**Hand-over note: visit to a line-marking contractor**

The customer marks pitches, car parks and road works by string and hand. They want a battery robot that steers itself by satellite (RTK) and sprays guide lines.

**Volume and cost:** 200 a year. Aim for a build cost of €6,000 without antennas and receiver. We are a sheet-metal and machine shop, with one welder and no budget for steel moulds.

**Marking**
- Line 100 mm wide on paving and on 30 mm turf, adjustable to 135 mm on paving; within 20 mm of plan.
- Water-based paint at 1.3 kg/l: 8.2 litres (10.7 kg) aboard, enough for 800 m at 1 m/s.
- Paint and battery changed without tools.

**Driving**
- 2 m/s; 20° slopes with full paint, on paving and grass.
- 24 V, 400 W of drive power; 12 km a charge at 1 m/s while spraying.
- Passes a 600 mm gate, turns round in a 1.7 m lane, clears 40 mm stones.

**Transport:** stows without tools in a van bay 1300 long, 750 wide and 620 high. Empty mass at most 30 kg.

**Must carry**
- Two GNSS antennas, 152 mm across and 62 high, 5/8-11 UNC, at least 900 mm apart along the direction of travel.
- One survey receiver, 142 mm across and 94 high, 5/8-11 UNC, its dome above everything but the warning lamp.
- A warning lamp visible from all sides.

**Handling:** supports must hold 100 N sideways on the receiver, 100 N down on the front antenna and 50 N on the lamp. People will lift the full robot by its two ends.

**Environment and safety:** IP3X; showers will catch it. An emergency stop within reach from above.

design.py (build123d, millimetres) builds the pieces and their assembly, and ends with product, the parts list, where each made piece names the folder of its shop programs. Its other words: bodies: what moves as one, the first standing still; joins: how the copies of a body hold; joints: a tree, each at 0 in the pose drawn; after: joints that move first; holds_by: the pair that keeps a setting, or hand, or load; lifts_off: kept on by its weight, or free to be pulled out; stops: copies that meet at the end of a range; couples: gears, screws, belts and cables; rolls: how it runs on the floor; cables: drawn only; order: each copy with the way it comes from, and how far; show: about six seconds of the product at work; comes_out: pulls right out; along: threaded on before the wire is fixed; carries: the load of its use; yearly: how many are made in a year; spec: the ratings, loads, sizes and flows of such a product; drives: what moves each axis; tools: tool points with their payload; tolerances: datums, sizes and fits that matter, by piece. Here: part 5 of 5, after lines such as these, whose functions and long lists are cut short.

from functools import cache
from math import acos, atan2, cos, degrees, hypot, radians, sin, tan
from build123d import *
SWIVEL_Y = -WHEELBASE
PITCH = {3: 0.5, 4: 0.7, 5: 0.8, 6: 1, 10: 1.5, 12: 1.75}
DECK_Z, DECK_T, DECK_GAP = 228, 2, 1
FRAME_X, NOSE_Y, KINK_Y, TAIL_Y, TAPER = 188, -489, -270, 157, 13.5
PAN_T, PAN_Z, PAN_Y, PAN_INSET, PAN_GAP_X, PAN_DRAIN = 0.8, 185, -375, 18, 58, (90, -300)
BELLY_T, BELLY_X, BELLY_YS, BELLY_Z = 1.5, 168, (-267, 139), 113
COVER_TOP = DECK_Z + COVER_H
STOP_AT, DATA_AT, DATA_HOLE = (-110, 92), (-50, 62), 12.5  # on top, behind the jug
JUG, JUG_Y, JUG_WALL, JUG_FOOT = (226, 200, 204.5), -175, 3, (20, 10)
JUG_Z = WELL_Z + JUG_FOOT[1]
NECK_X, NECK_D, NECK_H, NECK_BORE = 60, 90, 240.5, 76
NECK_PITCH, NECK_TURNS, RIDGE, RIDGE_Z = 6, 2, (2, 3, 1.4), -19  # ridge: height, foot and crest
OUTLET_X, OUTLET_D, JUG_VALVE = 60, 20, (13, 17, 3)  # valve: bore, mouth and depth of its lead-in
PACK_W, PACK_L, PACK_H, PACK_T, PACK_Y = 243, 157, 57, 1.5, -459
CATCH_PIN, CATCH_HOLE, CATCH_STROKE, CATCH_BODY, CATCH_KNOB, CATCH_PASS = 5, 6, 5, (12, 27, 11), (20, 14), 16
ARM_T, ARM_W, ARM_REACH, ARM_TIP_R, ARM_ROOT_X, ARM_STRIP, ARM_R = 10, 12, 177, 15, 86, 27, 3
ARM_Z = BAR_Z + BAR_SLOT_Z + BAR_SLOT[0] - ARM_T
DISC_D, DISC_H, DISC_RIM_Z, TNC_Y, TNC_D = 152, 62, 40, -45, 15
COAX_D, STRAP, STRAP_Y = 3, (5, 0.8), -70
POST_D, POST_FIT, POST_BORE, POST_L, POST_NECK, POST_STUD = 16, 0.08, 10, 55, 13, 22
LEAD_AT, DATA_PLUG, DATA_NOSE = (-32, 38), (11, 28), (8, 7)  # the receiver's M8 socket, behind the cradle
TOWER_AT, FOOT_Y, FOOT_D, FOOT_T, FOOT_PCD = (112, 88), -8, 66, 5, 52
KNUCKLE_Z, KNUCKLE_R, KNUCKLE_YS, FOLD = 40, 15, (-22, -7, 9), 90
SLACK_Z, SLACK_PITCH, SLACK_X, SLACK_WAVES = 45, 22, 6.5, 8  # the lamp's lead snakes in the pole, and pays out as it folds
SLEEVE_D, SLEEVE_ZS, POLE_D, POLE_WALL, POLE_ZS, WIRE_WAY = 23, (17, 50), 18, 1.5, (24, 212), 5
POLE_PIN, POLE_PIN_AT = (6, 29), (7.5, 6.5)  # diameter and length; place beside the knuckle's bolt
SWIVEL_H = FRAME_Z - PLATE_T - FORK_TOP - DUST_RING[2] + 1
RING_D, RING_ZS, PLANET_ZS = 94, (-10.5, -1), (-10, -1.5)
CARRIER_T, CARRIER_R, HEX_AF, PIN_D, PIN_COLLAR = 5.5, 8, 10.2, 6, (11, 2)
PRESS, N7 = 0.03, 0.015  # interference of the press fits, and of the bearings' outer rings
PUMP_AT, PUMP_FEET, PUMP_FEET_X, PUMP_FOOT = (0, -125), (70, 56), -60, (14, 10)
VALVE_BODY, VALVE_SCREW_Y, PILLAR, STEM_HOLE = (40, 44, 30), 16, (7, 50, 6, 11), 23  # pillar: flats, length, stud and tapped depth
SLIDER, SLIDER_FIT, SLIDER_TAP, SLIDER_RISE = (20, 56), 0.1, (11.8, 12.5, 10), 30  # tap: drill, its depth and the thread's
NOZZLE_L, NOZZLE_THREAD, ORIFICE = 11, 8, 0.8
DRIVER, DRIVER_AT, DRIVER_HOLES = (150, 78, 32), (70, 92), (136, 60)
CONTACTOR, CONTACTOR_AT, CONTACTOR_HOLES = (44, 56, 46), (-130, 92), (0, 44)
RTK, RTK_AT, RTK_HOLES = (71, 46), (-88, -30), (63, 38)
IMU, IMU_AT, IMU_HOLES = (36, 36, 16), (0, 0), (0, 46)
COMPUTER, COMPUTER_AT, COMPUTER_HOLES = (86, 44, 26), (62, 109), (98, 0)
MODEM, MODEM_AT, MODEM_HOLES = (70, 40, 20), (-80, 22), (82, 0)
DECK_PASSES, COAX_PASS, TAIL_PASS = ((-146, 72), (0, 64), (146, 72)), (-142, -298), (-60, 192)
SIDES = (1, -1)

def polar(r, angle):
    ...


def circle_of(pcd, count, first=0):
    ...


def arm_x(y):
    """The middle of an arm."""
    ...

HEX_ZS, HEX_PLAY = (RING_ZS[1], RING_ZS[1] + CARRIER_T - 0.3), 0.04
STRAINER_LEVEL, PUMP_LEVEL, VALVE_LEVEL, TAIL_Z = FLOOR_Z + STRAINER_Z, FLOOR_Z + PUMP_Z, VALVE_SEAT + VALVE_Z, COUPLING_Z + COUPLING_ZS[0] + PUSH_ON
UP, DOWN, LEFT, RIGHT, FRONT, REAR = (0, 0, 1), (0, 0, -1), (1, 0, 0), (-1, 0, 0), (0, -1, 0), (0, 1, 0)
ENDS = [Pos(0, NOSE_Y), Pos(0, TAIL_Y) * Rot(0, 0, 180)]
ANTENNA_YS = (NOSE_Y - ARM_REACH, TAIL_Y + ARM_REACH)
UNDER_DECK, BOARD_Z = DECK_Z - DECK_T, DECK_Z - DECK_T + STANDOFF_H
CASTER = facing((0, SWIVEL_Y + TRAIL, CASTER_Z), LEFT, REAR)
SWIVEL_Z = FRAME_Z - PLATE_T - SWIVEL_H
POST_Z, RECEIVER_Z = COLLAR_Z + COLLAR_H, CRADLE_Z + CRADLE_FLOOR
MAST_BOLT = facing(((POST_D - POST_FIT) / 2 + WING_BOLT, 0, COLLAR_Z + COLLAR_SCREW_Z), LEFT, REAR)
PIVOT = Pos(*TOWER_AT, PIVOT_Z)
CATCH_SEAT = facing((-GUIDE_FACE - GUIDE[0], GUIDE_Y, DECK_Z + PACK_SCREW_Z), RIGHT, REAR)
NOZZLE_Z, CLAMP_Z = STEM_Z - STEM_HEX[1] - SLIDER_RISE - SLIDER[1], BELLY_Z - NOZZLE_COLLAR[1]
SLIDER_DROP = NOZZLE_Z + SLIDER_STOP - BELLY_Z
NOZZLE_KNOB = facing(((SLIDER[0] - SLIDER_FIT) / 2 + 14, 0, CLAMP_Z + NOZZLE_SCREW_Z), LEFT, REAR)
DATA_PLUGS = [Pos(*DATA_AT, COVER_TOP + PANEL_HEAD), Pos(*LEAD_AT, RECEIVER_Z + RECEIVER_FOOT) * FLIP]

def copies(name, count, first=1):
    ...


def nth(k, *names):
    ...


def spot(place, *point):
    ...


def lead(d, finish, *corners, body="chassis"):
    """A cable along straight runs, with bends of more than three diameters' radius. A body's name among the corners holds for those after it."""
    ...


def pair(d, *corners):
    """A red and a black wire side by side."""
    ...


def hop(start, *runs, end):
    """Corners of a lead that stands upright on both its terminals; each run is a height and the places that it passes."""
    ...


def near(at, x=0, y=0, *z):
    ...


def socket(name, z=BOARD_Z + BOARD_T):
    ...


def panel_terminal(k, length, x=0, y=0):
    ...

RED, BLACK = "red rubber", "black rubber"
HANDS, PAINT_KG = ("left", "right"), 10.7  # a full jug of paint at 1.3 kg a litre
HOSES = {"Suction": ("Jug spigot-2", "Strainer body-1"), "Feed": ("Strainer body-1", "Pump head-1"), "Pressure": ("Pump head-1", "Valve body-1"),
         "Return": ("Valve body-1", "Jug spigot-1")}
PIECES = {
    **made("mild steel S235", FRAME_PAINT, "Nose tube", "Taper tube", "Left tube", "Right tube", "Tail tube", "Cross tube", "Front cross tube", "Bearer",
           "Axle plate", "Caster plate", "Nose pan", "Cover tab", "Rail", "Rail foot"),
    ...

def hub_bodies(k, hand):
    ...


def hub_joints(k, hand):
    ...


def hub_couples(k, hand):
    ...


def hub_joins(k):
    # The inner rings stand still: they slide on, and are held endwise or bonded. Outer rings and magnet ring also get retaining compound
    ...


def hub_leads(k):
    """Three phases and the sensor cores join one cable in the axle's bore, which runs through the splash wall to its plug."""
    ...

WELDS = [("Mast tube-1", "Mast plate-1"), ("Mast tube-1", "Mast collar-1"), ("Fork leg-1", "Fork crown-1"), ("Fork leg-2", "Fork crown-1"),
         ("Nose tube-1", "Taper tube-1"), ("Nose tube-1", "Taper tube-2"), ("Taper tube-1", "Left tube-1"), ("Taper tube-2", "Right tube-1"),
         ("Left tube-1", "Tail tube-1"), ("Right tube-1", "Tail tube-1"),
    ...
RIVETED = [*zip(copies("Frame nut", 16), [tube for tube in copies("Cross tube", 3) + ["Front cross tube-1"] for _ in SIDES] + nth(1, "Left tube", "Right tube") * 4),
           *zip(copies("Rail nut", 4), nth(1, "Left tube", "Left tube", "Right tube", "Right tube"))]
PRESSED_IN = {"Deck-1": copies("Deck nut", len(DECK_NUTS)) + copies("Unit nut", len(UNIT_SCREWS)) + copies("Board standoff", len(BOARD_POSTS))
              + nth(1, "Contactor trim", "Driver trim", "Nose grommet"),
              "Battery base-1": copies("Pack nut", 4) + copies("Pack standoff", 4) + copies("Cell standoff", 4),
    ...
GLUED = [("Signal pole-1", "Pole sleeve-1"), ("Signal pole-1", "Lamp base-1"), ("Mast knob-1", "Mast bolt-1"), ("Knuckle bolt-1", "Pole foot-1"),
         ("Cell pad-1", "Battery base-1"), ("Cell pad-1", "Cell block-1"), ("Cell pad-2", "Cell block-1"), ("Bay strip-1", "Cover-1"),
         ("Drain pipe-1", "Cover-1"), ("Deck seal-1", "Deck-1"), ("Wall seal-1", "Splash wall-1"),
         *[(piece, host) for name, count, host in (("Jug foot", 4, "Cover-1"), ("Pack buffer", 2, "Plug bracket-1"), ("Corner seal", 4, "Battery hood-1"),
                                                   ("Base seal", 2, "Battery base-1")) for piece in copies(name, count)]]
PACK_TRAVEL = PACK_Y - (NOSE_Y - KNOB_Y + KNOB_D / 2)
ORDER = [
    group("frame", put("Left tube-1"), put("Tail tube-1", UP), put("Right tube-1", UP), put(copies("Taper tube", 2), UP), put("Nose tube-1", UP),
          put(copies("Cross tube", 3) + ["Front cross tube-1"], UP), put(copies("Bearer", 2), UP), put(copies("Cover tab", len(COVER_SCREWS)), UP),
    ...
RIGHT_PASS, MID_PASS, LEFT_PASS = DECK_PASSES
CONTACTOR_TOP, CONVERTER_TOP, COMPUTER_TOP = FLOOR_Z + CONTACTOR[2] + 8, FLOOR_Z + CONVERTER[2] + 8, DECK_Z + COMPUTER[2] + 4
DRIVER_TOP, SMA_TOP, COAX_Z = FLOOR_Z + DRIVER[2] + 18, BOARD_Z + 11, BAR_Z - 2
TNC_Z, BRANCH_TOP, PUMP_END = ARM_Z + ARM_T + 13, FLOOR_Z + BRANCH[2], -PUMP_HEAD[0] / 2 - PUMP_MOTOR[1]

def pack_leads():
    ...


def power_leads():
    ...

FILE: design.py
def control_leads():
    stop, pump = panel_terminal(0, 44), (PUMP_END, PUMP_AT[1], PUMP_LEVEL)
    slack = [(SIDES[k % 2] * SLACK_X, 0, SLACK_Z + k * SLACK_PITCH) for k in range(SLACK_WAVES)]
    lamp = [spot(PIVOT, *p) for p in ((0, 0, -28), (-8, 1, -12), (-8, 1, 3), (-1, 1, 16), (0, 0, 32), *slack, (0, 0, POLE_ZS[1] - 2), (0, 0, POLE_ZS[1] + 6))]
    return [*pair(2, *hop(stop, (247, (stop[0], 48), (socket("stop")[0], 48)), (262,), end=socket("stop"))),
            *pair(1.6, *hop(socket("contactor"), (268, near(MID_PASS, 3.5, -1)), (202,), end=near(CONTACTOR_AT, 0, 14, CONTACTOR_TOP))),
            *pair(1.6, *hop(socket("valve"), (258, near(socket("valve"), 0, 32), near(LEFT_PASS, 0, 4)), (207, (-30, LEFT_PASS[1] + 4), (-30, 14)),
                            end=(-30, 0, 202))[:-2], (-30, 0, 202), (-VALVE_BODY[0] / 2 - 22, 0, 202)),
            *pair(1.8, *hop(socket("pump"), (252, near(socket("pump"), 0, 40), near(LEFT_PASS, -3, -2)), (207, (100, LEFT_PASS[1] - 2), (100, -60), (PUMP_END - 16, -60)),
                          end=near(pump, -16, 0, PUMP_LEVEL)), pump),
            lead(3, BLACK, *hop(socket("driver"), (256, near(socket("driver"), 36), near(LEFT_PASS, 3.5, -2)), (185,), end=near(DRIVER_AT, 55, -20, DRIVER_TOP))),
            lead(3, BLACK, *hop(socket("inertial"), (260,), end=near(IMU_AT, 8, 0, DECK_Z + IMU[2] + 4))),
            lead(3, BLACK, *hop(socket("computer"), (274,), end=near(COMPUTER_AT, 12, 0, COMPUTER_TOP))),
            lead(3, BLACK, *hop(socket("lamp"), (280, near(socket("lamp"), 32), near(TOWER_AT, 36)), end=lamp[0]), lamp[1], "signal pole", *lamp[2:])]


def navigation_leads():
    # Each antenna's lead leaves its angled plug sideways, and runs back under the outrigger's right arm
    (front, rear), (x, z), low = (y + TNC_Y for y in ANTENNA_YS), TAIL_PASS, ARM_Z - COAX_D / 2
    arm = lambda k, y, z=low, aside=0: (-arm_x(y) - aside, spot(ENDS[k], 0, y, 0)[1], z)
    port = lambda k: near(COMPUTER_AT, -8 * k, 0, COMPUTER_TOP)
    rise, (lower, upper) = near(RIGHT_PASS, -3.5, 3), (spot(at, 0, 0, DATA_PLUG[1]) for at in DATA_PLUGS)
    return [lead(3, BLACK, *hop(port(1), (279,), end=near(RTK_AT, 28, 0, BOARD_Z + 8))),
            lead(3, BLACK, *hop(port(2), (288,), end=near(MODEM_AT, 18, 0, DECK_Z + MODEM[2] + 4))),
            lead(3, BLACK, *hop(port(0), (273,), end=(*DATA_AT, COVER_TOP - 14))),
            lead(4, BLACK, lower, near(lower, 0, 0, lower[2] + 22), near(lower, -14, 18, 392), "data plug", near(upper, 0, 0, upper[2] - 24), upper),
            lead(COAX_D, BLACK, (*near(polar(TNC_D / 2, 140), 0, front), TNC_Z), (-28, front + 23, TNC_Z), arm(0, -150, aside=13), arm(0, -114), arm(0, -46),
                 *hop(arm(0, -27, COAX_Z), (COAX_Z, (6 - ARM_ROOT_X, NOSE_Y), (4 - PAN_GAP_X, -420), (4 - PAN_GAP_X, -340), COAX_PASS),
                      (266, (COAX_PASS[0], RTK_AT[1] - 9)), end=near(RTK_AT, -28, -9, SMA_TOP))[1:]),
            lead(COAX_D, BLACK, (-TNC_D / 2, rear, TNC_Z), (-44, rear, TNC_Z), arm(1, -115, aside=18), arm(1, -88), arm(1, -46), arm(1, -27, COAX_Z),
                 (x, TAIL_Y + 3, z), (x, BELLY_YS[1] - 14, z), *hop((*rise, z), (272,), end=near(RTK_AT, -28, 9, SMA_TOP)))]


CABLES = [*pack_leads(), *power_leads(), *hub_leads(1), *hub_leads(2), *control_leads(), *navigation_leads()]

product = {
    "name": "RTK line marking robot",
    "yearly": 200,
    "pieces": PIECES,
    "bodies": {
        "chassis": ["Deck-1"], **hub_bodies(1, "left"), **hub_bodies(2, "right"),
        "caster fork": nth(1, "Fork crown", "Kingpin", "Kingpin shim", "Kingpin nut", "Dust ring", "Swivel spacer", "Caster bolt", "Caster nut", "Inner spacer")
        + copies("Swivel bearing inner", 2) + copies("Caster bearing inner", 2) + copies("Outer spacer", 2) + copies("Fork leg", 2),
        "caster wheel": nth(1, "Caster core", "Caster tyre") + copies("Caster bearing outer", 2),
        "battery": nth(1, "Battery hood", "Battery handle", "Battery base", "Pack socket", "Cell block", "Management board")
        + [copy for name in ("Handle screw", "Socket screw", "Cell pad", "Pack runner", "Base seal") for copy in copies(name, 2)]
        + [copy for name in ("Pack nut", "Pack screw", "Pack standoff", "Management screw", "Cell standoff", "Cell screw", "Corner seal") for copy in copies(name, 4)],
        "battery catch": ["Battery catch-1"], "nozzle": nth(1, "Nozzle sleeve", "Nozzle"), "nozzle knob": ["Nozzle knob-1"], "data plug": ["Data plug-2"],
        "jug": ["Jug-1"] + copies("Jug valve", 2), "jug cap": ["Jug cap-1"],
        "receiver": nth(1, "Receiver post", "Receiver cradle", "Receiver base", "Receiver dome", "Receiver plug") + copies("Cradle screw", 2),
        "mast knob": nth(1, "Mast knob", "Mast bolt"), "wing nut": ["Wing nut-1"], "pole pin": ["Pole pin-1"],
        "signal pole": nth(1, "Pole sleeve", "Signal pole", "Lamp base", "Lamp lens", "Lamp cap"),
    },
    "joins": [*[[a, b, "weld"] for a, b in WELDS], *[[a, b, "crimp"] for a, b in RIVETED],
              *[[piece, host, "press"] for host, pieces in PRESSED_IN.items() for piece in pieces], *[[a, b, "glue"] for a, b in GLUED], *hub_joins(1), *hub_joins(2),
              *[[f"{name} hose-1", tail, "press"] for name, tails in HOSES.items() for tail in tails],
              *[[clamp, f"{name} hose-1", "clamp"] for clamp, name in zip(copies("Ear clamp", 8), [name for name in HOSES for _ in SIDES])],
              *[[*nth(k, "Coax strap", "Outrigger"), "tie"] for k in (1, 2)]],
    "joints": [
        *hub_joints(1, "left"), *hub_joints(2, "right"),
        {"name": "caster swivel", "type": "hinge", "on": "chassis", "moves": "caster fork", "at": (0, SWIVEL_Y, SWIVEL_Z + SWIVEL_H / 2), "axis": UP},
        {"name": "caster roll", "type": "hinge", "on": "caster fork", "moves": "caster wheel", "at": spot(CASTER, 0, 0, 0), "axis": LEFT},
        {"name": "knuckle clamp", "type": "screw", "on": "chassis", "moves": "wing nut", "at": spot(PIVOT, 0, KNUCKLE_YS[2] + 1, 0), "axis": REAR, "pitch": PITCH[5],
         "range": [0, 9 * 360], "comes_out": True},
        {"name": "pole pin", "type": "slide", "on": "chassis", "moves": "pole pin", "at": spot(PIVOT, POLE_PIN_AT[0], KNUCKLE_YS[0], POLE_PIN_AT[1]), "axis": FRONT,
         "range": [0, POLE_PIN[1] + 3], "comes_out": True, "holds_by": ["Pole pin-1", "Pole sleeve-1"]},
        {"name": "pole fold", "type": "hinge", "on": "chassis", "moves": "signal pole", "at": spot(PIVOT, 0, 0, 0), "axis": REAR, "range": [0, FOLD],
         "after": {"knuckle clamp": 180, "pole pin": POLE_PIN[1] + 3}, "holds_by": ["Pole foot-1", "Pole sleeve-1"]},
        {"name": "mast clamp", "type": "screw", "on": "chassis", "moves": "mast knob", "at": spot(MAST_BOLT, 0, 0, 0), "axis": LEFT, "pitch": PITCH[6],
         "range": [0, 13 * 360], "comes_out": True},
        # Only the plug's coupling ring turns
        {"name": "unplug", "type": "screw", "on": "receiver", "moves": "data plug", "at": spot(DATA_PLUGS[1], 0, 0, 0), "axis": DOWN, "pitch": 1,
         "range": [0, 7 * 360], "comes_out": True},
        {"name": "nozzle clamp", "type": "screw", "on": "chassis", "moves": "nozzle knob", "at": spot(NOZZLE_KNOB, 0, 0, 0), "axis": LEFT, "pitch": PITCH[5],
         "range": [0, 13 * 360], "comes_out": True},
        {"name": "nozzle height", "type": "slide", "on": "chassis", "moves": "nozzle", "at": (0, 0, BELLY_Z), "axis": DOWN, "range": [-SLIDER_RISE, SLIDER_DROP],
         "after": {"nozzle clamp": 360}, "holds_by": ["Nozzle knob-1", "Nozzle sleeve-1"]},
        {"name": "battery release", "type": "slide", "on": "chassis", "moves": "battery catch", "at": spot(CATCH_SEAT, 0, 0, 0), "axis": RIGHT, "range": [0, CATCH_STROKE],
         "holds_by": ["Catch body-1", "Battery catch-1"]},
        {"name": "receiver lift", "type": "slide", "on": "chassis", "moves": "receiver", "at": (0, 0, POST_Z), "axis": UP, "range": [0, POST_L + 5], "comes_out": True,
         "after": {"mast clamp": 360}, "holds_by": ["Mast bolt-1", "Receiver post-1"]},
        # The pack comes right out: from the knobs on, it is tilted up 5 degrees by its handle and drawn over them
        {"name": "battery slide", "type": "slide", "on": "chassis", "moves": "battery", "at": (0, PACK_Y + PACK_L / 2, DECK_Z), "axis": FRONT, "range": [0, PACK_TRAVEL],
         "after": {"battery release": CATCH_STROKE}, "holds_by": ["Battery catch-1", "Pack runner-2"]},
        {"name": "jug lift", "type": "slide", "on": "chassis", "moves": "jug", "at": (0, JUG_Y, JUG_Z), "axis": UP, "range": [0, 80], "comes_out": True,
         "lifts_off": True},
        {"name": "jug cap", "type": "screw", "on": "jug", "moves": "jug cap", "at": (NECK_X, JUG_Y, JUG_Z + NECK_H), "axis": UP, "pitch": NECK_PITCH,
         "range": [0, 4 * 360], "comes_out": True},
    ],
    "stops": [{"joint": "pole fold", "at": at, "between": ["Pole sleeve-1", "Pole foot-1"]} for at in (0, FOLD)]
    + [{"joint": "battery release", "at": at, "between": ["Battery catch-1", "Catch body-1"]} for at in (0, CATCH_STROKE)]
    + [{"joint": "nozzle height", "at": -SLIDER_RISE, "between": ["Nozzle sleeve-1", "Nozzle stem-1"]},
       {"joint": "nozzle height", "at": SLIDER_DROP, "between": ["Nozzle sleeve-1", "Nozzle collar-1"]},
       {"joint": "battery slide", "at": 0, "between": ["Battery hood-1", "Pack buffer-1"]},
       {"joint": "battery slide", "at": PACK_TRAVEL, "between": ["Battery hood-1", "Outrigger knob-2"]}],
    "couples": [*hub_couples(1, "left"), *hub_couples(2, "right")],
    # 2.1 N m x 111 / 21 x 0.95. With a full jug, level grass takes 2 N m a wheel, and 20 degrees take 9.7 on paving and 11.1 on soft grass,
    # which is a short-time load that the thermistor guards. The driver keeps to 12 N m and 0.5 m/s2, so that the nose stays down.
    "drives": [{"joint": f"{hand} wheel", "by": nth(k + 1, "Stator", "Magnet ring"), "rated": 10.5, "peak": 12, "speed": 720, "brake": False}
               for k, hand in enumerate(HANDS)],
    "rolls": {"along": FRONT, "wheels": [["left wheel", "Tyre-1"], ["right wheel", "Tyre-2"], ["caster roll", "Caster tyre-1"]]},
    "tools": [{"on": "Nozzle-1", "at": (0, 0, NOZZLE_Z - NOZZLE_L), "payload_kg": 0}, {"on": "Jug-1", "at": (0, JUG_Y, JUG_Z + JUG[2] / 2), "payload_kg": PAINT_KG}],
    "carries": [{"on": ["Jug-1"], "newtons": round(9.81 * PAINT_KG)}],
    # Only their press fit holds the planet pins. The carrier slides onto its hexagon with 0.08 of play at most.
    "tolerances": {"Planet pin": {"features": [{"at": ((PIN_D + PRESS) / 2, 0, RING_ZS[1] + CARRIER_T / 2), "size": "h6"}]},
                   "Axle": {"features": [{"at": (*p, sum(HEX_ZS) / 2), "place": 0.012} for p in circle_of(HEX_AF - HEX_PLAY, 6, 30)]},
                   "Planet carrier": {"features": [{"at": (*p, CARRIER_T / 2), "place": 0.008} for p in circle_of(HEX_AF, 6, 30)]}},
    "cables": CABLES,
    "order": ORDER,
    "show": [{"light": True, "move": {"roll": 900}, "seconds": 2},
             {"move": {"roll": 750, "caster swivel": 180}, "seconds": 0.8}, {"move": {"roll": 400}, "seconds": 0.8},
             {"move": {"roll": 550, "caster swivel": 360}, "seconds": 0.8}, {"move": {"roll": 1400}, "seconds": 1.8}],
    "spec": {"grams": 21200, "size": [1152, 542, 658], "volts": 24, "watts": 400, "ip": 30,
             "flows": [{"of": "water-based paint", "bar": 3, "in": (-OUTLET_X, JUG_Y, JUG_Z + 8), "out": (0, 0, NOZZLE_Z - 7), "bore": ORIFICE}],
             # A hand on the lamp, the receiver and the front outrigger; a greater push on the lamp tips the robot.
             # The full robot carried by its outriggers, a lift on the battery's handle, and a knock of 10 g on the pack.
             "loads": [{"on": "Lamp cap-1", "newtons": 50, "way": REAR}, {"on": "Receiver dome-1", "newtons": 100, "way": LEFT},
                       {"on": "Disc antenna-1", "newtons": 100, "way": DOWN}, {"on": "Disc antenna-2", "newtons": 175, "way": UP},
                       {"on": "Battery handle-1", "newtons": 100, "way": UP}, {"on": "Battery hood-1", "newtons": 280, "way": FRONT}]},
}
